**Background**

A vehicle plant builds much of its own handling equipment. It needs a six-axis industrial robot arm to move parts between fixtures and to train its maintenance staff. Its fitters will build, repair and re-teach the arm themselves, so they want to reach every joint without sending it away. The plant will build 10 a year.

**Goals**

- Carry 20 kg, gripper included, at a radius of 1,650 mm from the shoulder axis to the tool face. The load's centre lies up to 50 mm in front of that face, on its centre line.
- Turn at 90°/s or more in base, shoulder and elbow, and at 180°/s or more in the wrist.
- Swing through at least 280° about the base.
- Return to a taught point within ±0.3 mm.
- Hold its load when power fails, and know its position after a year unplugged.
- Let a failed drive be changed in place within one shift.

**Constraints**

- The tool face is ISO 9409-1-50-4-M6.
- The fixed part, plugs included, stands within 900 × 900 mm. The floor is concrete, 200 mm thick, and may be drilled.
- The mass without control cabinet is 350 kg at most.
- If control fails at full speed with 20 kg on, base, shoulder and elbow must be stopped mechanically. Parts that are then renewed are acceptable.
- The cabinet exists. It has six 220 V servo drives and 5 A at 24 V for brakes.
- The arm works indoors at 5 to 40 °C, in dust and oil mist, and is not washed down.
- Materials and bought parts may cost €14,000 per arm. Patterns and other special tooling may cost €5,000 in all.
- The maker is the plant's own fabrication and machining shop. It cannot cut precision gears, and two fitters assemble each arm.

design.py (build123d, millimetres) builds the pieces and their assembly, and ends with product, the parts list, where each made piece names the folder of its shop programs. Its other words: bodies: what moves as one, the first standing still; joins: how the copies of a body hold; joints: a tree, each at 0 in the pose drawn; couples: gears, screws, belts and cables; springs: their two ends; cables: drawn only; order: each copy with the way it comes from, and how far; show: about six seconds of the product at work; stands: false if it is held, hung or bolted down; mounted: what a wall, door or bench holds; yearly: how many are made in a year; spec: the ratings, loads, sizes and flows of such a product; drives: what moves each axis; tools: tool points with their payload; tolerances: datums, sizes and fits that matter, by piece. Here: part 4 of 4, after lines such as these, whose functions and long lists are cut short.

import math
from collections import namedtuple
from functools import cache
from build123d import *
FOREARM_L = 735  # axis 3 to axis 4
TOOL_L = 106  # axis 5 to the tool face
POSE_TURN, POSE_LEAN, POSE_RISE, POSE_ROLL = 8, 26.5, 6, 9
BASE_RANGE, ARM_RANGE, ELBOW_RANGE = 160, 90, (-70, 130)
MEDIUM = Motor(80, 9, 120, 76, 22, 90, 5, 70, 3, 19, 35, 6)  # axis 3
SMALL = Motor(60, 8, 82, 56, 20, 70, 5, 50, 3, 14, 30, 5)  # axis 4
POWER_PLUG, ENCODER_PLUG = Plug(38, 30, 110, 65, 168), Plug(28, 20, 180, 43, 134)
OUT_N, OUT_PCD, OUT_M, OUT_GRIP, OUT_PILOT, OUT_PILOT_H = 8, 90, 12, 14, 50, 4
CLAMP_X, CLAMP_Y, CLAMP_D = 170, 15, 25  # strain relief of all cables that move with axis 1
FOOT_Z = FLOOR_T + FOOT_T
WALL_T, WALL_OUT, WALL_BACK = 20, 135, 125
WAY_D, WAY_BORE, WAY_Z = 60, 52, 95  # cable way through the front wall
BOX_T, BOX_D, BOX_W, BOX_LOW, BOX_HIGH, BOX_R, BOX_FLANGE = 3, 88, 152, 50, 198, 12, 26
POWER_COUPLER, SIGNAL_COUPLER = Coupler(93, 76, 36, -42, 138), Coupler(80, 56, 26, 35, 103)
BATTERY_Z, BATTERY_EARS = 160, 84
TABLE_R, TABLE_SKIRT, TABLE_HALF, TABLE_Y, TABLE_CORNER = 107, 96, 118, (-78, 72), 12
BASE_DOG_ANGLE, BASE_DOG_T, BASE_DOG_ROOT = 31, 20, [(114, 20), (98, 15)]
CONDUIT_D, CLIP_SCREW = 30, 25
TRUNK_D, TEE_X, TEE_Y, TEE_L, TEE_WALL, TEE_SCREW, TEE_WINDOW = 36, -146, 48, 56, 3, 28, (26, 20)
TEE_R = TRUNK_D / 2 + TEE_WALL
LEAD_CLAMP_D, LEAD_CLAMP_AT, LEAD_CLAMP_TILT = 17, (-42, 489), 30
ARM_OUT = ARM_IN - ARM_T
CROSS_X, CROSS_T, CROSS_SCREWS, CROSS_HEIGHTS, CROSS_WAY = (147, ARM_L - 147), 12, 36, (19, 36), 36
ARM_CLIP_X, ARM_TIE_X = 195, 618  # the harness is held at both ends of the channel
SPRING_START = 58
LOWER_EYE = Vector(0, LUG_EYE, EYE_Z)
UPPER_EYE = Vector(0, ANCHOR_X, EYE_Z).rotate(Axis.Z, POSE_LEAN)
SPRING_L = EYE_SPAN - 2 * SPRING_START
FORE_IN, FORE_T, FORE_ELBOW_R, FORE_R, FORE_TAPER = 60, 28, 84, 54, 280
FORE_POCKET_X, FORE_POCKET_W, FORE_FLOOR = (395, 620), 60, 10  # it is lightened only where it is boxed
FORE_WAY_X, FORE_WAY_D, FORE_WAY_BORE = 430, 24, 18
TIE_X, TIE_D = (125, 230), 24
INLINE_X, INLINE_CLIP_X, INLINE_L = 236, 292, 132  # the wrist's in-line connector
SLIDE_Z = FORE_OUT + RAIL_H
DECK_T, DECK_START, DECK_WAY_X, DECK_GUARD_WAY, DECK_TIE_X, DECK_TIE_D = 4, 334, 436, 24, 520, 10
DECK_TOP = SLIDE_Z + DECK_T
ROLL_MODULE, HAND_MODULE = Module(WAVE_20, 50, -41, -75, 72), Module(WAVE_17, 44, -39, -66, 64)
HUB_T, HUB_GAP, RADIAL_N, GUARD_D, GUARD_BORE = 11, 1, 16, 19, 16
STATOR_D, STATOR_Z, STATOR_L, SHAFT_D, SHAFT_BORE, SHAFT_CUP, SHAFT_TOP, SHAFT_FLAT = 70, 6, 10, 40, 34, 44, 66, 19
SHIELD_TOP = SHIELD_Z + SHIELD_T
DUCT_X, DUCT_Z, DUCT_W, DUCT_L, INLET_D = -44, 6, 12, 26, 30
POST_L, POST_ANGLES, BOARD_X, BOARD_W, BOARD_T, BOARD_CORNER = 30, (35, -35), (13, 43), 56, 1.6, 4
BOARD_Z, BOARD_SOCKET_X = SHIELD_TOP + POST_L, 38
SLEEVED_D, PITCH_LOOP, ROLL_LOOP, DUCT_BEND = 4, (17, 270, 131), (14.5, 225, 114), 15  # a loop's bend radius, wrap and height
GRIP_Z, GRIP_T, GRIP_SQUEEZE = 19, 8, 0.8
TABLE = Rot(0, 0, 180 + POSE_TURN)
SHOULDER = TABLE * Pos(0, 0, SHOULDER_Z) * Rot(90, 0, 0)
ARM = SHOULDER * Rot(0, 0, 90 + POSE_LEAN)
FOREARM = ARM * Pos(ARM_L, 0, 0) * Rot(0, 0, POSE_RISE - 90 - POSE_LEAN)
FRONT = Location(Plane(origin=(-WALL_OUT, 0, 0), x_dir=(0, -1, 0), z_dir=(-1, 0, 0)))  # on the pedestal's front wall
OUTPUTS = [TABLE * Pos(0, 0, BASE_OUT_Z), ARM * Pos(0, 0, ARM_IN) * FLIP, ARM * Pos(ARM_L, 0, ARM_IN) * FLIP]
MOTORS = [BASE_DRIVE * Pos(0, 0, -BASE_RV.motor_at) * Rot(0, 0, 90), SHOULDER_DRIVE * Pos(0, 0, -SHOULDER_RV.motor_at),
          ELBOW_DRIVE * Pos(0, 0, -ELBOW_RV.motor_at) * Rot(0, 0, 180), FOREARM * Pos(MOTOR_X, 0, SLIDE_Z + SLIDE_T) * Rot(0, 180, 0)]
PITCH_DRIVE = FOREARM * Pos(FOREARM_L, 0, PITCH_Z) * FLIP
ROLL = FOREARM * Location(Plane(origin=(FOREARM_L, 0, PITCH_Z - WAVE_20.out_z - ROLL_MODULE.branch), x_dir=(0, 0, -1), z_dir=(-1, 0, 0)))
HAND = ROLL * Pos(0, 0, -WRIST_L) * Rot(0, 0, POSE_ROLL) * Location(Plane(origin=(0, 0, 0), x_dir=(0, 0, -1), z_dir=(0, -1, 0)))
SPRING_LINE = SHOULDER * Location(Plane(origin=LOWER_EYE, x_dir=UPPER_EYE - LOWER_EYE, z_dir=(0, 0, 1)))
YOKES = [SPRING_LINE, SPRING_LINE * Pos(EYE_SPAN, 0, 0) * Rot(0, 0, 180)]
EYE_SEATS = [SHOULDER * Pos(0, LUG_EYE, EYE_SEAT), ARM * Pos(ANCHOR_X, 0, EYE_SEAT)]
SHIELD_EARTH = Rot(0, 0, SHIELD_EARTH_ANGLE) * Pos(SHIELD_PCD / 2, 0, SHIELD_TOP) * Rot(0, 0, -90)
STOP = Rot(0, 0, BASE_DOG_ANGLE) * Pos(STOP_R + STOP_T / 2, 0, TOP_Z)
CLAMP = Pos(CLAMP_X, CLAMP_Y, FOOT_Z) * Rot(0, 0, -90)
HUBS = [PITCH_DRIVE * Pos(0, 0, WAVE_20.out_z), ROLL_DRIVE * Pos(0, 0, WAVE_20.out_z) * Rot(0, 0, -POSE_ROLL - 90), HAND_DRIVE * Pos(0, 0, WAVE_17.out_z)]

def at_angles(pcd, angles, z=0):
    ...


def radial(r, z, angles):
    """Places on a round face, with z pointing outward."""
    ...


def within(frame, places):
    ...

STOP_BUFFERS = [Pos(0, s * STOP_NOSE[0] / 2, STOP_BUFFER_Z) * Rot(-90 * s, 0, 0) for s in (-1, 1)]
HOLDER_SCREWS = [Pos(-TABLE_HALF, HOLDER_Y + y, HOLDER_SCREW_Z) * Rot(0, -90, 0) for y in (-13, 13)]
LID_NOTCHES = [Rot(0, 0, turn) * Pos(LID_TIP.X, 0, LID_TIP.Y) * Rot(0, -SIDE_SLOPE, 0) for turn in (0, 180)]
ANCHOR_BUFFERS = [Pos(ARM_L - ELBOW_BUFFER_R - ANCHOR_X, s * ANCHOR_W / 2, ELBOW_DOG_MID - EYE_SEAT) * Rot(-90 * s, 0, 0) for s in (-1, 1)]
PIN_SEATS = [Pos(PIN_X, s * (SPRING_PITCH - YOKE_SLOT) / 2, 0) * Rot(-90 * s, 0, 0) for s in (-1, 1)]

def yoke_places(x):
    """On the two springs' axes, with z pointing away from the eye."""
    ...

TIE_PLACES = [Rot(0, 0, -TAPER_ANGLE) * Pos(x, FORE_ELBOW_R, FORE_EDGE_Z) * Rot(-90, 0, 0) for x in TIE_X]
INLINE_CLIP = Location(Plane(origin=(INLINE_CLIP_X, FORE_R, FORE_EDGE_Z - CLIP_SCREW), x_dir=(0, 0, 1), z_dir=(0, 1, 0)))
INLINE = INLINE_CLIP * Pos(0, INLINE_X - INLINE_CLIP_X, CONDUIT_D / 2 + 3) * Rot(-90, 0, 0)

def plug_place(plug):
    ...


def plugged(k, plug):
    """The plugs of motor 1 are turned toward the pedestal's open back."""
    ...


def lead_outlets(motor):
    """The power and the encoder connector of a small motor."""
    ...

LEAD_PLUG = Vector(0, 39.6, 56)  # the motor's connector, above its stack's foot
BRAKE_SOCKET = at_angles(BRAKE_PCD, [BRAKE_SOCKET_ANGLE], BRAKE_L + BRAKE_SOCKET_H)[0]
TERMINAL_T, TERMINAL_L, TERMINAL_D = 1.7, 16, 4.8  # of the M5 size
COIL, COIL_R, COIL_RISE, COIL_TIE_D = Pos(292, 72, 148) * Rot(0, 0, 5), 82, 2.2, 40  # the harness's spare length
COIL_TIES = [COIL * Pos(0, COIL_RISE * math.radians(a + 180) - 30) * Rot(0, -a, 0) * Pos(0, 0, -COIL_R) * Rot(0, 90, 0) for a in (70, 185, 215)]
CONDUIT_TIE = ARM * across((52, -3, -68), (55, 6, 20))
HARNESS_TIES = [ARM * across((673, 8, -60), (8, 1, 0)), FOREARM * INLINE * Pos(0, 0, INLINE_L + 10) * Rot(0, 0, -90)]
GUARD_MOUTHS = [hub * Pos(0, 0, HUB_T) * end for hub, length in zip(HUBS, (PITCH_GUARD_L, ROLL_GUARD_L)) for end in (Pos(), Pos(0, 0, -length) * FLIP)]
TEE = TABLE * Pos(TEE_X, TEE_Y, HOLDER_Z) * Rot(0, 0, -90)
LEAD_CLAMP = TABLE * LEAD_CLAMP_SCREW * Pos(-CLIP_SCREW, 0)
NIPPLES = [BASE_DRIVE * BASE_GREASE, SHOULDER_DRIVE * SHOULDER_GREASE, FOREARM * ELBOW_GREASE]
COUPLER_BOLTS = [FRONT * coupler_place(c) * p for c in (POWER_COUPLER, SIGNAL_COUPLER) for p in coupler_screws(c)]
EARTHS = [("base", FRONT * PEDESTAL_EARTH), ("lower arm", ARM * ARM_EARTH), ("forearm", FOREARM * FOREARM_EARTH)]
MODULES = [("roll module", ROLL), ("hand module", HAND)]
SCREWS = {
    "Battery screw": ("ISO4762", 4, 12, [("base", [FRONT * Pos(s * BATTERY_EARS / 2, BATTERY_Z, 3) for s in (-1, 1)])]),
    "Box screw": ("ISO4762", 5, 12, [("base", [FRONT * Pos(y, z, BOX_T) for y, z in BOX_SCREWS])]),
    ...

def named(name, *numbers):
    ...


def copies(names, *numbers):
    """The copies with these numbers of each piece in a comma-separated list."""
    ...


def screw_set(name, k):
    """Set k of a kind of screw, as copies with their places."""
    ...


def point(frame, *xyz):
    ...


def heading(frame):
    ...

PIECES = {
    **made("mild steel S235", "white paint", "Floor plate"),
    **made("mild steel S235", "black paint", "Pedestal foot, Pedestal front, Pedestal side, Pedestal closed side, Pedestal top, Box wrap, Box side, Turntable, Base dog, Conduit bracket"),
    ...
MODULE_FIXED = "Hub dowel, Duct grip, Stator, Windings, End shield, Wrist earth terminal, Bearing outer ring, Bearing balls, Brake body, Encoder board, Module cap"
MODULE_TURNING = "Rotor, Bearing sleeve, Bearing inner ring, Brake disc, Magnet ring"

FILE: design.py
BODIES = {
    "base": copies("Floor plate, Pedestal foot"),
    "rotor 1": copies("Large motor shaft, Base input gear, Gear seal"),
    "turntable": copies("Turntable, Base reducer output, Output dowel, Base dog, Conduit bracket, Conduit tee, Lead clamp, Clip nut, Bracket sole, Bracket upright, Bracket rim, "
                        "Pilot O-ring, Shoulder adapter, Shoulder reducer case, Shoulder O-ring, Eye screw, Eye washer, Rod end ball")
    + copies("Large motor, Power plug, Encoder plug, Large seal, Grease nipple", 2) + copies("Shoulder stop, Sole dowel", 1, 2),
    "rotor 2": ["Large motor shaft-2", "Shoulder input gear-1", "Gear seal-2"],
    "lower arm": copies("Lower arm, Shoulder reducer output, Elbow reducer output, Arm deck, Arm cover, Shoulder dog, Dog dowel, Spring anchor, Anchor dowel, Conduit clip, Conduit tie, Harness tie")
    + copies("Arm wall, Arm cross member, Hub cover, Edge trim, Shoulder buffer", 1, 2) + copies("Eye screw, Eye washer, Rod end ball, Earth terminal", 2) + named("Channel dowel", 1, 2, 3, 4)
    + copies("Output dowel, Pilot O-ring", 2, 3) + named("Stop buffer", 3, 4) + named("Output washer", *range(1, 2 * OUT_N + 1)) + ["Cable tie-3"],
    "lower yoke": copies("Rod end, Rod end nut, Spring yoke") + copies("Balance spring, Spring pin", 1, 2),
    "upper yoke": copies("Rod end, Rod end nut, Spring yoke", 2) + named("Spring pin", 3, 4),
    "rotor 3": copies("Medium motor shaft, Elbow input gear") + ["Gear seal-3"],
    "forearm": copies("Forearm, Elbow reducer case, Elbow O-ring, Elbow spacer, Medium seal, Medium motor, Motor slide, Jack bar, Jack nut, Small motor, Belt, "
                      "Belt cover skirt, Belt cover face, Belt cover end, Rail cover, Large wave housing, Wrist stop, Wrist collar, Elbow dog, Forearm grommet, "
                      "Forearm deck, Deck grommet, Deck tie, Wrist socket, Wrist plug")
    + copies("Cable tie, Motor rail", 1, 2) + copies("Grease nipple, Earth terminal", 3) + copies("Slide washer, Elbow dowel", 1, 2, 3, 4) + copies("Conduit clip, Harness tie", 2),
    "motor 4": copies("Small motor shaft, Motor pulley"),
    "rotor 4": copies("Wrist pulley, Large wave input"),
    "roll module": copies("Roll housing, Large wave output, Large hub, Wrist stop pin, Pitch guard, Joint band, " + MODULE_FIXED) + ["Large wave housing-2"] + copies("Board post, Guard bush", 1, 2),
    "rotor 5": copies("Roll shaft, " + MODULE_TURNING) + ["Large wave input-2"],
    "hand module": copies("Hand housing, Roll guard, Small wave housing") + copies("Large wave output, Large hub, " + MODULE_FIXED, 2) + copies("Board post, Guard bush", 3, 4),
    "rotor 6": copies("Hand shaft, Small wave input") + copies(MODULE_TURNING, 2),
    "flange": copies("Tool flange, Small wave output, Small hub") + ["Hub dowel-3"],
}
for screw, (*_, screw_sets) in SCREWS.items():
    for index, (owner, _) in enumerate(screw_sets):
        BODIES[owner] += [copy for copy, _ in screw_set(screw, index)]


def joined(how, *pairs):
    return [[*pair.split(" + "), how] for pair in pairs]


JOINS = [
    *joined("weld", *[f"Pedestal {wall} + Pedestal {plate}" for wall in ("front-1", "side-1", "closed side-1") for plate in ("foot-1", "top-1")],
            "Pedestal side-1 + Pedestal front-1", "Pedestal closed side-1 + Pedestal front-1", "Box side-1 + Box wrap-1", "Box side-2 + Box wrap-1",
            "Bracket upright-1 + Bracket sole-1", "Bracket rim-1 + Bracket sole-1", "Bracket rim-1 + Bracket upright-1",
            "Base dog-1 + Turntable-1", *[f"Shoulder stop-{n} + Bracket {plate}" for n in (1, 2) for plate in ("upright-1", "sole-1")],
            "Belt cover face-1 + Belt cover skirt-1", "Belt cover end-1 + Belt cover skirt-1", "Belt cover end-1 + Belt cover face-1"),
    *joined("press", "Output dowel-1 + Base reducer output-1", "Output dowel-2 + Shoulder reducer output-1", "Output dowel-3 + Elbow reducer output-1",
            "Base dowel-1 + Floor plate-1", "Base dowel-2 + Floor plate-1", "Base dowel-3 + Pedestal top-1", "Sole dowel-1 + Turntable-1", "Sole dowel-2 + Turntable-1",
            "Hub dowel-1 + Large hub-1", "Hub dowel-2 + Large hub-2", "Hub dowel-3 + Small hub-1",
            *[f"Channel dowel-{n} + Lower arm-1" for n in (1, 2, 3, 4)],
            "Large seal-1 + Base adapter-1", "Large seal-2 + Shoulder adapter-1", "Medium seal-1 + Elbow spacer-1"),
    *joined("press", "Joint band-1 + Roll housing-1", "Duct grip-1 + Roll housing-1", "Duct grip-2 + Hand housing-1"),  # rubber that grips by its own stretch or squeeze
    *joined("glue", "Edge trim-1 + Arm cover-1", "Edge trim-2 + Arm cover-1", "Pitch guard-1 + Large hub-1", "Roll guard-1 + Large hub-2", "Wrist stop pin-1 + Large hub-1",
            "Wrist collar-1 + Forearm-1", *[pair for n in (1, 2) for pair in (f"Guard bush-{n} + Pitch guard-1", f"Guard bush-{n + 2} + Roll guard-1")]),
    *joined("glue", *[pair for n in (1, 2) for pair in (f"Stop buffer-{n} + Base stop-1", f"Stop buffer-{n + 2} + Spring anchor-1", f"Shoulder buffer-{n} + Shoulder dog-1")]),
    *joined("glue", "Dog dowel-1 + Lower arm-1", "Anchor dowel-1 + Lower arm-1", *[f"Elbow dowel-{n} + Forearm-1" for n in (1, 2, 3, 4)]),
    *joined("clamp", "Wrist socket-1 + Conduit clip-2"),
    *[join for n, module in ((1, "Roll"), (2, "Hand")) for join in (
        *joined("glue", f"Stator-{n} + {module} housing-1", f"Rotor-{n} + {module} shaft-1"),
        *joined("press", f"Bearing inner ring-{n} + {module} shaft-1"),  # by its inner ring, down to the sleeve; the outer ring slides in its shield
        *joined("glue", f"Magnet ring-{n} + {module} shaft-1"))],
]


def hinge(name, on, moves, frame, span=None):
    return {"name": name, "type": "hinge", "on": on, "moves": moves, "at": frame.position, "axis": heading(frame), **({"range": span} if span else {})}


def about(pose, low, high):
    """An axis's range, counted from the pose as drawn."""
    return [low - pose, high - pose]


def eye_angles(turn):
    """How far each yoke swings on its eye when axis 2 turns: the springs' pull keeps them in line."""
    before, after = UPPER_EYE - LOWER_EYE, UPPER_EYE.rotate(Axis.Z, turn) - LOWER_EYE
    swing = math.degrees(math.atan2(after.X, after.Y) - math.atan2(before.X, before.Y))
    return {"lower eye": round(-swing, 1), "upper eye": round(-swing - turn, 1)}


def eye_span(eye):
    angles = [eye_angles(lean - POSE_LEAN)[eye] for lean in range(-ARM_RANGE, ARM_RANGE + 1, 5)]
    return [min(angles), max(angles)]


JOINTS = [
    hinge("axis 1", "base", "turntable", OUTPUTS[0], about(POSE_TURN, -BASE_RANGE, BASE_RANGE)),
    hinge("axis 2", "turntable", "lower arm", SHOULDER, about(POSE_LEAN, -ARM_RANGE, ARM_RANGE)),  # not much further on, the springs would meet the bracket
    hinge("axis 3", "lower arm", "forearm", FOREARM, about(POSE_RISE - POSE_LEAN, *ELBOW_RANGE)),
    hinge("axis 4", "forearm", "roll module", PITCH_DRIVE, about(0, -170, 170)),
    hinge("axis 5", "roll module", "hand module", ROLL, about(POSE_ROLL, -115, 115)),
    hinge("axis 6", "hand module", "flange", HAND, about(0, -360, 360)),
    hinge("rotor 1", "base", "rotor 1", OUTPUTS[0]),
    hinge("rotor 2", "turntable", "rotor 2", SHOULDER),
    hinge("rotor 3", "forearm", "rotor 3", FOREARM),
    hinge("rotor 4", "forearm", "rotor 4", PITCH_DRIVE),
    hinge("motor 4", "forearm", "motor 4", MOTORS[3]),
    hinge("rotor 5", "roll module", "rotor 5", ROLL),
    hinge("rotor 6", "hand module", "rotor 6", HAND),
    hinge("lower eye", "turntable", "lower yoke", YOKES[0], eye_span("lower eye")),
    hinge("upper eye", "lower arm", "upper yoke", YOKES[1], eye_span("upper eye")),
]

COUPLES = [{"follows": f"rotor {axis}", "drive": f"axis {axis}", "ratio": ratio, "between": pair, "unit": True} for axis, ratio, pair in (
    (1, 121, copies("Base input gear, Base reducer output")),
    (2, 141, copies("Shoulder input gear, Shoulder reducer output")),
    (3, -164, copies("Elbow input gear, Elbow reducer output")),
    (4, -100, copies("Large wave input, Large wave output", 1)),
    (5, -100, copies("Large wave input, Large wave output", 2)),
    (6, -50, copies("Small wave input, Small wave output")))]
COUPLES.append({"follows": "motor 4", "drive": "rotor 4", "between": copies("Motor pulley, Wrist pulley"), "belt": "Belt-1"})

# Torque is the motor's through its gearing, at 74 to 80% in the cycloidal and 65% in the strain-wave reducers, or the reducer's rating where that is less.
# Servo drive 3 is set to 930 N m at most, to spare the elbow's reducer and stop.
# Axis 4 holds 20 kg within its rating while the load's centre lies up to 75 mm from the flange, and 15 kg at 150 mm.
# At peak torque or on a buffer, each floor anchor is pulled with 8 kN at most.
DRIVES = [{"joint": f"axis {axis}", "by": by, "rated": rated, "peak": peak, "speed": speed, "brake": True} for axis, by, rated, peak, speed in (
    (1, copies("Large motor, Large motor shaft", 1), 690, 1960, 120),
    (2, copies("Large motor, Large motor shaft", 2), 780, 1960, 100),
    (3, copies("Medium motor, Medium motor shaft"), 410, 930, 130),
    (4, copies("Small motor, Small motor shaft"), 52, 107, 250),
    (5, copies("Stator, Rotor", 1), 48, 100, 210),
    (6, copies("Stator, Rotor", 2), 21, 44, 360))]

SPRING_WAY = YOKES[1].position - YOKES[0].position
SPRINGS = [{"copy": f"Balance spring-{n}", "from": ["lower yoke", (SPRING_LINE * p).position], "to": ["upper yoke", point(SPRING_LINE * p, 0, 0, SPRING_L)]}
           for n, p in enumerate(yoke_places(SPRING_START), 1)]


# ---------------------------------------------------------------- order of assembly
def put(names, way=None, travel=60):
    return {"put": names, **({"from": way, "travel": travel} if way else {})}


def group(name, way, travel, *steps):
    """A sub-assembly that is built on the bench, then put in."""
    return [{"group": name, "steps": list(steps)}, put([f"@{name}"], way, travel)]


def fasten(name, k=0):
    """The steps that drive in a set of screws, one for each direction."""
    ways = {}
    for copy, place in screw_set(name, k):
        ways.setdefault(tuple(round(v, 6) for v in heading(place)), []).append(copy)
    return [put(names, way, SCREWS[name][2] + 10) for way, names in ways.items()]


ABOVE, AHEAD, MOTOR_SIDE = Vector(0, 0, 1), heading(FRONT), heading(SHOULDER)
FLOOR_ANCHORS = named("Foot screw", 1, 2, 3, 4)


def geared_motor(k, size, n, joint):
    way = heading(MOTORS[k])
    return group(f"motor {k + 1}", -way, 100, put(copies(f"{size} motor, {size} motor shaft", n)), put(named(f"{joint} input gear"), way),
                 put(named("Gear seal", k + 1), way, 20), *fasten("Gear screw", k))


def reducer(k, joint, way):
    out = heading(OUTPUTS[k])
    return group(f"reducer {k + 1}", way, 100, put(copies(f"{joint} reducer case, {joint} reducer output")), {"put": named(f"{joint} O-ring"), "in_place": "opened"},
                 put(named("Output dowel", k + 1), out, 20))


def motor_plugs(k):
    return put(copies("Power plug, Encoder plug", k + 1), heading(MOTORS[k] * plug_place(POWER_PLUG)), 30)


def nipple(k):
    return put(named("Grease nipple", k + 1), heading(NIPPLES[k]), 15)


def buffers(first, places):
    return [put(named("Stop buffer", n), heading(place), 10) for n, place in enumerate(places, first)]


def output_screws(k):
    """The lower arm on the output of reducer k."""
    return [put(named("Output washer", *range((k - 1) * OUT_N + 1, k * OUT_N + 1)), -MOTOR_SIDE, 25), *fasten("Output screw", k)]


def guard_bushes(*numbers):
    return [put(named("Guard bush", n), heading(GUARD_MOUTHS[n - 1]), 20) for n in numbers]


def wrist_module(k, module, size, n, hub):
    """A module from its reducer to its board, plugged on the hub of the joint before."""
    up, own = heading(MODULES[k][1]), k + 1
    return group(
        f"{module} module", heading(HUBS[k]), 40,
        put(named(f"{module} housing")), put(copies("Stator, Windings", own), up), put(named("Duct grip", own), up),
        *group(f"{module} rotor", -up, 150, put(copies(f"{size} wave housing, {size} wave output, {size} wave input", n)), put(named(f"{module} shaft"), up, 20),
               *fasten("Input screw", own), put(named("Rotor", own), up, 70)),
        *fasten("Wave screw", own), put(named("Bearing sleeve", own), up, 60), put(named("End shield", own), up), *fasten("Shield screw", k),
        put(copies("Bearing outer ring, Bearing inner ring, Bearing balls", own), up, 45), put(named("Wrist earth terminal", own), up, 30), *fasten("Wrist earth screw", k),
        put(copies("Brake body, Brake disc", own), up, 40), *fasten("Brake screw", k), put(named("Magnet ring", own), up, 15),
        put(named("Board post", 2 * own - 1, 2 * own), up, 15), put(named("Encoder board", own), up, 15), *fasten("Board screw", k), *hub) + fasten("Radial screw", k)


def module_cap(k):
    """The cap's screws come from the side, as the elbow stands in line with those of the roll module."""
    up = heading(MODULES[k][1])
    return [put(named("Module cap", k + 1), up),
            *[{"put": [copy for copy, _ in screw_set(name, k)], "path": [up * 110, -MOTOR_SIDE * 150]} for name in ("Long cap screw", "Short cap screw")]]


def yoke_steps(k):
    inward, n = point(YOKES[k], 1, 0, 0) - YOKES[k].position, k + 1
    return [put(named("Spring yoke", n)), *group(f"rod end {n}", -inward, 30, put(copies("Rod end, Rod end ball", n)), put(named("Rod end nut", n), inward, 35))]


def spring_pins(k):
    return [put(named("Spring pin", 2 * k + n), heading(YOKES[k] * place), 32) for n, place in enumerate(PIN_SEATS, 1)]


FOREARM_WAY = point(FOREARM, 1, 0, 0) - FOREARM.position
ORDER = [
    put(["Floor plate-1"]), put(named("Base dowel", 1, 2), ABOVE, 20),
    *group("pedestal", ABOVE, 50, put(["Pedestal foot-1"]), put(["Pedestal front-1"], ABOVE), put(copies("Pedestal side, Pedestal closed side"), -AHEAD), put(["Pedestal top-1"], ABOVE)),
    put(FLOOR_ANCHORS, ABOVE, FOOT_Z + 10), put(["Harness clamp-1"], ABOVE, 20), *fasten("Clip screw", 1), put(["Encoder battery-1"], AHEAD), *fasten("Battery screw"),
    put(copies("Pedestal grommet, Earth terminal"), AHEAD, 30), *fasten("Earth screw", 0),
    *group("connector box", AHEAD, 60, put(["Box wrap-1"]), *[put(named("Box side", n), Vector(0, y, 0), 20) for n, y in ((1, -1), (2, 1))],
           *[put(copies(f"{use} bulkhead, {use} levers, {use} hood"), AHEAD) for use in ("Power", "Signal")], *fasten("Coupler screw"),
           put(named("Coupler nut", *range(1, len(COUPLER_BOLTS) + 1)), -AHEAD, 15)),
    *fasten("Box screw"),
    # axis 1
    *group("base drive", ABOVE, 300, put(["Base adapter-1"]), put(["Large seal-1"], ABOVE), *geared_motor(0, "Large", 1, "Base"), *fasten("Large motor screw", 0)),
    nipple(0), motor_plugs(0), *reducer(0, "Base", ABOVE), *fasten("Base reducer screw"),
    put(["Base dowel-3"], ABOVE, 20), put(["Base stop-1"], ABOVE, 30), *fasten("Base stop screw"), *buffers(1, within(STOP, STOP_BUFFERS)),

    *group("turntable", ABOVE, 40, put(["Turntable-1"]), put(["Base dog-1"], heading(TABLE * radial(TABLE_R, 0, [BASE_DOG_ANGLE])[0]), 40),
           put(named("Sole dowel", 1, 2), ABOVE, 20), put(["Pilot O-ring-1"], -ABOVE, 30)),
    *fasten("Output screw", 0), *fasten("Drain plug", 0),
    *group("bracket", ABOVE, 40, put(["Bracket sole-1"]), put(["Bracket upright-1"], ABOVE), put(["Bracket rim-1"], ABOVE, 300),
           put(named("Shoulder stop", 1, 2), -MOTOR_SIDE, 25)),
    *fasten("Sole screw"), put(["Conduit bracket-1"], heading(TABLE * HOLDER_SCREWS[0]), 20), *fasten("Conduit screw", 0),
    put(["Conduit tee-1"], ABOVE), *fasten("Clip screw", 0), put(["Clip nut-1"], -ABOVE, 15), put(["Lead clamp-1"], heading(LEAD_CLAMP), 20), *fasten("Conduit screw", 3),
    # axis 2
    *reducer(1, "Shoulder", MOTOR_SIDE),
    *group("shoulder adapter", MOTOR_SIDE, 60, put(["Shoulder adapter-1"]), put(["Large seal-2"], -MOTOR_SIDE)), *fasten("Shoulder reducer screw"),
    *geared_motor(1, "Large", 2, "Shoulder"), *fasten("Large motor screw", 1), nipple(1), motor_plugs(1),
    *group("lower arm", -MOTOR_SIDE, 50, put(["Lower arm-1"]), put(named("Arm wall", 1, 2), -MOTOR_SIDE), put(named("Arm cross member", 1, 2), -MOTOR_SIDE), *fasten("Wall screw"),
           put(named("Channel dowel", 1, 2, 3, 4), -MOTOR_SIDE, 70), *fasten("Channel screw"), put(copies("Dog dowel, Anchor dowel"), MOTOR_SIDE, 35),
           put(copies("Shoulder dog, Spring anchor"), MOTOR_SIDE), *fasten("Dog screw"), *fasten("Anchor screw"),
           put(named("Shoulder buffer", 1, 2), MOTOR_SIDE, 20), *buffers(3, within(EYE_SEATS[1], ANCHOR_BUFFERS)), put(named("Pilot O-ring", 2, 3), MOTOR_SIDE, 15)),
    *output_screws(1),
    # axes 3 and 4
    *group("forearm", MOTOR_SIDE, 50, put(["Forearm-1"]), *group("elbow spacer", -MOTOR_SIDE, 40, put(["Elbow spacer-1"]), put(["Medium seal-1"], -MOTOR_SIDE), nipple(2)),
           *reducer(2, "Elbow", -MOTOR_SIDE), put(["Elbow dog-1"], -MOTOR_SIDE), put(named("Elbow dowel", 1, 2, 3, 4), -MOTOR_SIDE, 80), *fasten("Elbow reducer screw"),
           *geared_motor(2, "Medium", 1, "Elbow"), *fasten("Small motor screw", 1),
           put(copies("Large wave housing, Large wave output, Large wave input"), -MOTOR_SIDE), *fasten("Wave screw", 0),
           put(["Wrist collar-1"], -MOTOR_SIDE, 30), put(["Wrist stop-1"], -MOTOR_SIDE), *fasten("Wrist stop screw"),
           put(["Wrist pulley-1"], MOTOR_SIDE), *fasten("Input screw", 0), put(named("Motor rail", 1, 2), MOTOR_SIDE), *fasten("Rail screw"),
           *group("motor 4", MOTOR_SIDE, 40, put(["Motor slide-1"]), put(copies("Small motor, Small motor shaft"), MOTOR_SIDE), *fasten("Small motor screw"),
                  put(["Motor pulley-1"], -MOTOR_SIDE, 30), *fasten("Pulley screw")),
           {"put": ["Belt-1"], "in_place": "wound"}, put(["Jack bar-1"], MOTOR_SIDE), *fasten("Jack bar screw"), put(["Jack nut-1"], FOREARM_WAY), *fasten("Jack screw"),
           put(named("Slide washer", 1, 2, 3, 4), MOTOR_SIDE, 10), *fasten("Slide screw"),
           put(["Forearm grommet-1", "Earth terminal-3"], MOTOR_SIDE, 50), *fasten("Earth screw", 2),
           *group("deck", MOTOR_SIDE, 30, put(["Forearm deck-1"]), put(copies("Deck grommet, Deck tie"), MOTOR_SIDE, 15), *fasten("Hood screw", 4)), *fasten("Deck screw")),
    *output_screws(2), *fasten("Drain plug", 1), put(named("Hub cover", 1, 2), -MOTOR_SIDE, 10), *fasten("Disc screw", 0), *fasten("Disc screw", 1),
    # wrist
    *group("pitch hub", -MOTOR_SIDE, 85, put(["Large hub-1"]), put(copies("Wrist stop pin, Hub dowel"), MOTOR_SIDE, 25), put(["Pitch guard-1"], -MOTOR_SIDE, 85)),
    *fasten("Large hub screw", 0), *guard_bushes(1, 2),
    *wrist_module(0, "Roll", "Large", 2, [*group("roll hub", FOREARM_WAY, 170, put(["Large hub-2"]), put(["Roll guard-1", "Hub dowel-2"], FOREARM_WAY, 170)),
                                          *fasten("Large hub screw", 1), *guard_bushes(3, 4)]),
    {"put": ["Joint band-1"], "in_place": "opened"},
    *wrist_module(1, "Hand", "Small", 1, [*group("hand hub", heading(HUBS[2]), 20, put(["Small hub-1"]), put(["Hub dowel-3"], heading(HUBS[2]), 25)), *fasten("Small hub screw")]),
    put(["Tool flange-1"], heading(HUBS[2]), 20), *fasten("Radial screw", 2),
    # springs
    put(named("Eye washer", 1, 2), MOTOR_SIDE, 20),
    *group("balancer", MOTOR_SIDE, 25, *yoke_steps(0), put(named("Balance spring", 1, 2), SPRING_WAY.normalized(), 30), *spring_pins(0),
           *group("upper yoke", SPRING_WAY.normalized(), 30, *yoke_steps(1)), *spring_pins(1)),
    put(named("Eye screw", 1, 2), MOTOR_SIDE, 32),
    # The harness is laid and plugged while the caps and covers are off; that of the wrist begins at the in-line connector.
    *group("wrist connector", heading(FOREARM * INLINE_CLIP), 40, put(["Conduit clip-2"]), put(copies("Wrist socket, Wrist plug"), FOREARM_WAY, 80)), *fasten("Conduit screw", 2),
    {"put": named("Harness tie", 1, 2), "in_place": "tied"}, *module_cap(0), *module_cap(1),
    put(["Conduit clip-1", "Cable tie-3", "Earth terminal-2"], -MOTOR_SIDE), *fasten("Conduit screw", 1), *fasten("Hood screw", 3), *fasten("Earth screw", 1),
    {"put": ["Conduit tie-1"], "in_place": "tied"}, put(["Arm deck-1"], -MOTOR_SIDE, 20), *fasten("Arm deck screw"),
    *group("arm cover", -MOTOR_SIDE, 60, put(["Arm cover-1"]), *[put(named("Edge trim", n), heading(ARM * notch * Rot(0, 90, 0)), 70) for n, notch in enumerate(LID_NOTCHES, 1)]),
    *fasten("Cover screw"),
    *group("belt cover", MOTOR_SIDE, 80, put(["Belt cover skirt-1"]), put(["Belt cover end-1"], MOTOR_SIDE), put(["Belt cover face-1"], MOTOR_SIDE)), *fasten("Hood screw", 0),
    put(["Rail cover-1"], -FOREARM_WAY, 20), *fasten("Hood screw", 2),
    put(named("Cable tie", 1, 2), heading(FOREARM * TIE_PLACES[0]), 20), *fasten("Hood screw", 1),
]


# ---------------------------------------------------------------- cables
def route(body, frame, spread, *points):
    """Points along a cable way; a bundle's cables lie spread from its middle."""
    return [(body, point(frame, *p), spread) for p in points]


def strand(way, angle, side=Vector(0, 0, 1)):
    """One cable of a bundle, at its angle round the middle, counted from that side."""
    points = []
    for k, (body, p, spread) in enumerate(way):
        along = (way[min(k + 1, len(way) - 1)][1] - way[max(k - 1, 0)][1]).normalized()
        side = (side - along * side.dot(along)).normalized()
        points.append((body, p + side.rotate(Axis((0, 0, 0), along), angle) * spread, 0))
    return points


def cable(d, way, finish="black rubber"):
    return {"d": d, "finish": finish, "through": [[body, [round(v, 1) for v in p]] for body, p, _ in way]}


INSERT_Z, HELD_Z = BOX_D - 15, ARM_OUT - CONDUIT_D / 2 - 3


def from_box(coupler, k):
    """From a connector's insert to the way through the pedestal's front."""
    x, y = -coupler.y + 9 * (k % 2) - 4.5, min(coupler.z, 120) + 9 * (k // 2 - 1)
    return route("base", FRONT, 0, (x, y, INSERT_Z), (x, y, INSERT_Z - 10))


def through_pedestal(spread):
    return route("base", Pos(), spread, (-WALL_OUT - 12, 0, WAY_Z), (-WALL_OUT + 25, 0, WAY_Z), (-40, 0, 80), (70, 0, 72))


def coiled(spread):
    """Through the clamp on the foot, and round the coil."""
    turns = [(COIL_R * math.sin(a), COIL_RISE * a - 30, -COIL_R * math.cos(a)) for a in map(math.radians, range(0, 721, 45))]
    return route("base", CLAMP, min(spread, 7), *[(0, y, CLAMP_D / 2 + 3) for y in (-20, 20)]) + route("base", COIL, spread, *turns)


def trunk_way(spread):
    """The wide conduit, from the coil round axis 1 into the tee."""
    return (route("base", TABLE, spread, (-325, -8, 225), (-326, 8, 335)) + route("turntable", TABLE, spread, (-290, 28, 450), (-250, 41, 526), (-212, 46, 562)) +
            route("turntable", TEE, spread, (0, -TEE_L / 2, TEE_R), (0, -TEE_L / 4, TEE_R)))


def conduit_way(spread):
    """The narrow conduit, from the tee round axis 2 into the lower arm."""
    return (route("turntable", TEE, spread, (0, TEE_L / 4, TEE_R), (0, TEE_L / 2, TEE_R)) + route("turntable", TABLE, spread, (-76, 58, 585), (-22, 82, 630)) +
            route("lower arm", ARM, spread, (25, -6, -78)) + route("lower arm", CONDUIT_TIE, spread, (0, 0, 0)) +
            route("lower arm", ARM, spread, (80, 0, -59), (CROSS_X[0], 0, -56), (ARM_CLIP_X - 11, 0, HELD_Z), (ARM_CLIP_X + 11, 0, HELD_Z)))


def to_tee(spread):
    """From the connector box to the turntable."""
    return through_pedestal(spread) + coiled(spread) + route("base", Pos(), spread, (328, 80, 76), (350, 76, 115), (342, 60, 170)) + trunk_way(spread)


def out_of_tee(n):
    """Motor 2's power (0) or encoder (1) cable, from the tee's window through its clamp."""
    over = (-3, 5.5)[n]
    return (route("turntable", TEE, 0, (4, -15, TEE_R + over), (TEE_R, 3, TEE_R + over)) + route("turntable", TABLE, 0, (-133, -8, 551 + over)) +
            route("turntable", LEAD_CLAMP, 0, *[(-over, y, LEAD_CLAMP_D / 2 + 3) for y in (-11, 11)]))


def up_the_arm(below, spread):
    """From the connector box to the tie at the top of the lower arm. Below the tee, the cables lie round motor 2's."""
    return to_tee(below) + conduit_way(spread) + route("lower arm", ARM, spread, (ARM_CLIP_X + 70, 0, -56), (CROSS_X[1] - 30, 0, -57), (ARM_TIE_X - 11, 0, HELD_Z))


def over_elbow(spread):
    return (route("lower arm", ARM, spread, (ARM_TIE_X + 14, 1, -55)) + route("lower arm", HARNESS_TIES[0], spread, (0, 0, -6), (0, 0, 6)) +
            route("lower arm", TABLE, spread, (-338, 60, 1325), (-342, 58, 1395)) + route("forearm", TABLE, spread, (-326, 28, 1438), (-294, -25, 1452), (-256, -66, 1448)) + tied(0, spread))


def tied(k, spread):
    return route("forearm", FOREARM * TIE_PLACES[k], spread, (-18, 0, TIE_D / 2 + 6), (6, 0, TIE_D / 2 + 6))


def up_module(k, z, y, row):
    """One sleeve, from its place y, z in the guard tube to its place in the row that goes up the duct."""
    start = HUB_T - (ROLL_MODULE, HAND_MODULE)[k].branch
    bend = [(DUCT_X - DUCT_BEND * (1 - math.sin(a)), y + (row - y) * math.sin(a), z + DUCT_BEND * (1 - math.cos(a))) for a in map(math.radians, (0, 30, 60, 90))]
    return route(*MODULES[k], 0, (start - 25, y, z), *bend, *[(DUCT_X, row, height) for height in (GRIP_Z + GRIP_T, 50, 68)])


def twist_loop(bend, wrap, height):
    """A free loop about z: from +y clockwise round its wrap, in to the middle, and down."""
    dive = [Vector(bend * (1 - math.cos(a)), 0, bend * (math.sin(a) - 1)) for a in map(math.radians, (0, 30, 60))]
    curl = [Vector(bend, bend) + Vector(0, -bend).rotate(Axis.Z, a) for a in range(0, 135, 27)]
    turn = [Vector(bend + math.hypot(bend, bend), 0).rotate(Axis.Z, 45 + a) for a in range(0, wrap + 1, 15)]
    return [p.rotate(Axis.Z, 45 - wrap) + Vector(0, 0, height) for p in dive + curl + turn][::-1]


def inline(spread, *along):
    """On the axis of the wrist's connector."""
    return route("forearm", FOREARM * INLINE, spread, *[(0, 0, z) for z in along])


def into_forearm(spread):
    return route("forearm", FOREARM, spread, (404, 60, 45), (420, 37, 35), (FORE_WAY_X - 2, 12, 36), (FORE_WAY_X, 0, FORE_IN - 5), (FORE_WAY_X, 0, FORE_IN + FORE_FLOOR + 3))


def wrist_way(k, n):
    """The power (0) or encoder (1) sleeve of module k: from the connector through plate and deck, round its loop, and down the hollow of axis 4."""
    z, y, held = (0.5 - k) * SLEEVED_D, (0.5 - n) * SLEEVED_D, DECK_TOP + DECK_TIE_D / 2 + 6
    spread, axis = math.hypot(y, z), FOREARM * Pos(FOREARM_L, 0)
    way = (inline(spread, INLINE_L, INLINE_L + 14) + into_forearm(spread) +
           route("forearm", FOREARM, spread, (FORE_WAY_X + 1, 0, 95), (DECK_WAY_X, 0, SLIDE_Z + 2), (DECK_WAY_X + 14, 0, held), (DECK_WAY_X + 36, 0, held + 1),
                 (DECK_TIE_X - 20, 0, held), (DECK_TIE_X, 0, held), (560, -20, held + 2), (600, -34, held + 3), (645, 0, held + 4), (690, 34, held + 5)) +
           route("forearm", axis, spread, *twist_loop(*PITCH_LOOP), (0, 0, 100)))
    return strand(way[::-1], math.degrees(math.atan2(-y, -z)), FOREARM_WAY)[::-1] + up_module(0, z, y, (3, 1)[k] * y)


def hand_way(n):
    """On from the roll module's duct: round its loop in the cap, and down the hollow of axis 5."""
    y = (0.5 - n) * SLEEVED_D
    way = route("roll module", ROLL, abs(y), (DUCT_X + 0.5, 2, 86), (DUCT_X + 5, 12, 103), (DUCT_X + 20, 27, 112), *twist_loop(*ROLL_LOOP), (0, 0, 85))
    return strand(way, 180 * n, point(ROLL, 0, 1, 0) - ROLL.position) + up_module(1, -2, y, y)


def to_plug(k, plug, *lead):
    """Into the gland of a large motor's elbow plug."""
    r, knee = plug.d / 2, plug.reach - plug.seat - plug.d / 2
    body = ("base", "turntable")[k]
    return route(body, (Pos(), TABLE)[k], 0, *lead) + route(body, plugged(k, plug), 0, (-r - 46, 0, knee), (-r - 26, 0, knee))


def to_outlet(k, motor, n, *lead):
    """Into a small motor's power (0) or encoder (1) connector, from the wrist's side."""
    return route("forearm", FOREARM, 0, *lead) + route("forearm", MOTORS[k] * lead_outlets(motor)[n], 0, (-24, 0, 3), (-8, 0, 3))


def to_earth(k, frame, *lead):
    body, place = EARTHS[k]
    return route(body, frame, 0, *lead) + route(body, place, 0, (TERMINAL_L + 8, 0, 3), (TERMINAL_L, 0, TERMINAL_D / 2))


def in_cap(k, n):
    """To a module's motor plug (0) or its encoder board (1)."""
    top = STATOR_Z + LEAD_PLUG.Z
    points = [[(-41, 9, 82), (-31, 18, 92), (-16, 30, 92), (-3, 38, 80), (0, LEAD_PLUG.Y, top)],
              [(-41, -8, 84), (-29, -16, 97), (-5, -22, 101), (22, -12, 99), (BOARD_SOCKET_X - 2, -2, 86), (BOARD_SOCKET_X, 0, BOARD_Z + BOARD_T)]]
    return route(*MODULES[k], 0, *points[n])


def from_motor_plug(module, x, *points):
    """A lead that branches off a module's power cable at the motor's plug."""
    return route(*module, 0, (x, LEAD_PLUG.Y, STATOR_Z + LEAD_PLUG.Z), *points)


# Supply, from the control cabinet by the two floor cables; its stop buttons cut the drives and the brake rail:
#   220 V three-phase from servo drives 1 to 4: motors 1 and 2 at 7.5 A on 1.5 mm2, motor 3 at 6.4 A on 1 mm2, motor 4 at 2.8 A on 0.34 mm2, three times that at peak, but motor 3 at 14.5 A
#   220 V three-phase from servo drives 5 and 6: the frameless motors at 1.6 A, 3.4 A at peak, on 0.34 mm2
#   24 V, 5 A, from six brake relays: two cores of each motor's power cable, 0.8 A (1, 2), 0.5 A (3), 0.4 A (4 to 6), 3.3 A in all
#   5 V, 1 A, from the drives' encoder ports, with an RS-485 pair in each encoder cable
#   3.6 V from the battery, for the turn counters alone: 0.3 mA in all while the cabinet is off, which its 17 Ah give for six years
#   earth: a core of each power cable to its motor's case or its module's end shield, the power connector's own contact to the box, and a wire each to pedestal, lower arm and forearm
# The cabinet holds the mains breaker and a fuse for each rail. In the power connector each phase of motors 1 and 2 takes three contacts, of motor 3 two,
# and the brakes share two returns: 41 poles. Beyond the wrist's connector a sleeve holds six ETFE cores, or three screened pairs.
CABLE_D = [(11, 6), (11, 6), (7, 4.5), (6, 4.5), (6, 4), (6, 4)]  # power and encoder cable of each axis, those of the wrist up to its connector
CABLES = [
    cable(18, route("base", Pos(), 0, (-368, -42, 138), (-420, -42, 124), (-480, -45, 74), (-535, -35, 24), (-615, 87, 9), (-594, 223, 9), (-451, 390, 9), (-205, 437, 9), (32, 419, 9))),
    cable(12, route("base", Pos(), 0, (-348, 35, 103), (-433, 45, 95), (-504, 72, 67), (-522, 135, 42), (-462, 289, 6), (-341, 400, 6), (-200, 415, 6), (32, 400, 6))),
    cable(TRUNK_D, trunk_way(0), "black plastic"),
    cable(CONDUIT_D, conduit_way(0), "black plastic"),
    *[cable(3, route("base", tie, 0, *[p.position for p in at_angles(COIL_TIE_D, range(0, 361, 30))]), "white plastic") for tie in COIL_TIES],
    cable(3, route("base", FRONT, 0, (-15, BATTERY_Z - 14, 28), (-17, BATTERY_Z - 18, 42), (-SIGNAL_COUPLER.y, 124, 58), (-SIGNAL_COUPLER.y, 121, INSERT_Z))),
    *[cable(2, from_motor_plug(module, -3, (-7, 40, 72), (-18, 33, 77), (-27, 20, 73), (Pos(0, 0, SHIELD_TOP) * BRAKE_SOCKET).position)) for module in MODULES],
    *[cable(1.6, from_motor_plug(module, -4.5, (-6.5, 40, 67), (-9, 39.5, 62), (-8, 39.5, 48)) + route(module[0], module[1] * SHIELD_EARTH, 0, (TERMINAL_L * 3 / 5, 0, 1.5)))
      for module in MODULES],
]
for n, (coupler, plug) in enumerate(((POWER_COUPLER, POWER_PLUG), (SIGNAL_COUPLER, ENCODER_PLUG))):
    trunk = up_the_arm(9.5, 8) + over_elbow(8)
    ways = [
        strand(through_pedestal(19), 60 + 50 * n) + to_plug(0, plug, *[[(150, 60, 85), (160, 125, 175)], [(120, 50, 75), (125, 100, 125)]][n]),
        strand(to_tee(9.5 * n), 320)[:-2] + out_of_tee(n)
        + to_plug(1, plug, *[[(-142, -115, 478), (-142, -180, 478), (-108, -228, 515)], [(-148, -108, 474), (-172, -135, 425), (-165, -185, 392), (-125, -240, 432), (-92, -295, 525)]][n]),
        strand(trunk, 80 + 40 * n) + to_outlet(2, MEDIUM, n, *[[(158, 83, 89), (167, 75, 116), (146, 65, 152), (100, 56, 165)], [(175, 90, 90), (175, 82, 158), (100, 50, 214)]][n]),
        strand(trunk + tied(1, 8), 40 * n) + to_outlet(3, SMALL, n, *[[(282, 92, 84), (305, 86, 115), (298, 56, 162)], [(292, 96, 86), (320, 86, 130), (305, 50, 198)]][n]),
        *[strand(trunk + inline(5, -40, 0), angle + 40 * n) for angle in (160, 240)],
    ]
    CABLES += [cable(sizes[n], from_box(coupler, k) + way) for k, (sizes, way) in enumerate(zip(CABLE_D, ways))]
    CABLES += [cable(SLEEVED_D, way) for way in (wrist_way(0, n) + in_cap(0, n), wrist_way(1, n) + hand_way(n) + in_cap(1, n))]
CABLES += [cable(3.5, from_box(POWER_COUPLER, 6) + way) for way in (
    to_earth(0, FRONT, (48, 128, 35), (55, 116, 12)),
    strand(up_the_arm(13, 1.9), 20)[:-1] + to_earth(1, ARM, (598, 9, -51), (611, 24, -43)),
    strand(up_the_arm(13, 1.9) + over_elbow(1.9) + tied(1, 1.9) + route("forearm", FOREARM, 0, (292, 80, 78), (350, 76, 73)) + inline(9, INLINE_L + 10) + into_forearm(6.5), 180)
    + to_earth(2, FOREARM, (FORE_WAY_X - 14, 2, 90)))]


def pose(seconds, *axes):
    return {"move": {**{f"axis {n}": angle for n, angle in enumerate(axes, 1)}, **eye_angles(axes[1])}, "seconds": seconds}


product = {
    "name": "Six-axis industrial robot arm, 20 kg, 1650 mm",
    "yearly": 10,
    "pieces": PIECES,
    "bodies": BODIES,
    "joins": JOINS,
    "joints": JOINTS,
    "couples": COUPLES,
    "springs": SPRINGS,
    "drives": DRIVES,
    "tools": [{"on": "Tool flange-1", "at": point(HAND, 0, 0, -TOOL_L), "payload_kg": 20}],
    "stands": False,
    "mounted": ["Floor plate-1", *FLOOR_ANCHORS],
    "cables": CABLES,
    "order": ORDER,
    # The elbow's pin holes are reamed in one pass; the reducer between dog and spacer is not cut, and is no part of their set.
    "tolerances": {"together": [["Elbow dog", "Elbow spacer"], ["Elbow dog", "Forearm"], ["Elbow spacer", "Forearm"]]},
    "show": [pose(1.4, -45, -60, 15, -39, -9, 0), pose(0.7, -45, -35, 20, -9, -9, 0), pose(1.3, 60, -35, 20, -9, 45, 200),
             pose(1, 60, -65, 22, -37, -9, 360), pose(1.6, 0, 0, 0, 0, 0, 0)],
    "spec": {"grams": 284000, "mates": [["Tool flange-1", "PCD 50"]]},
}
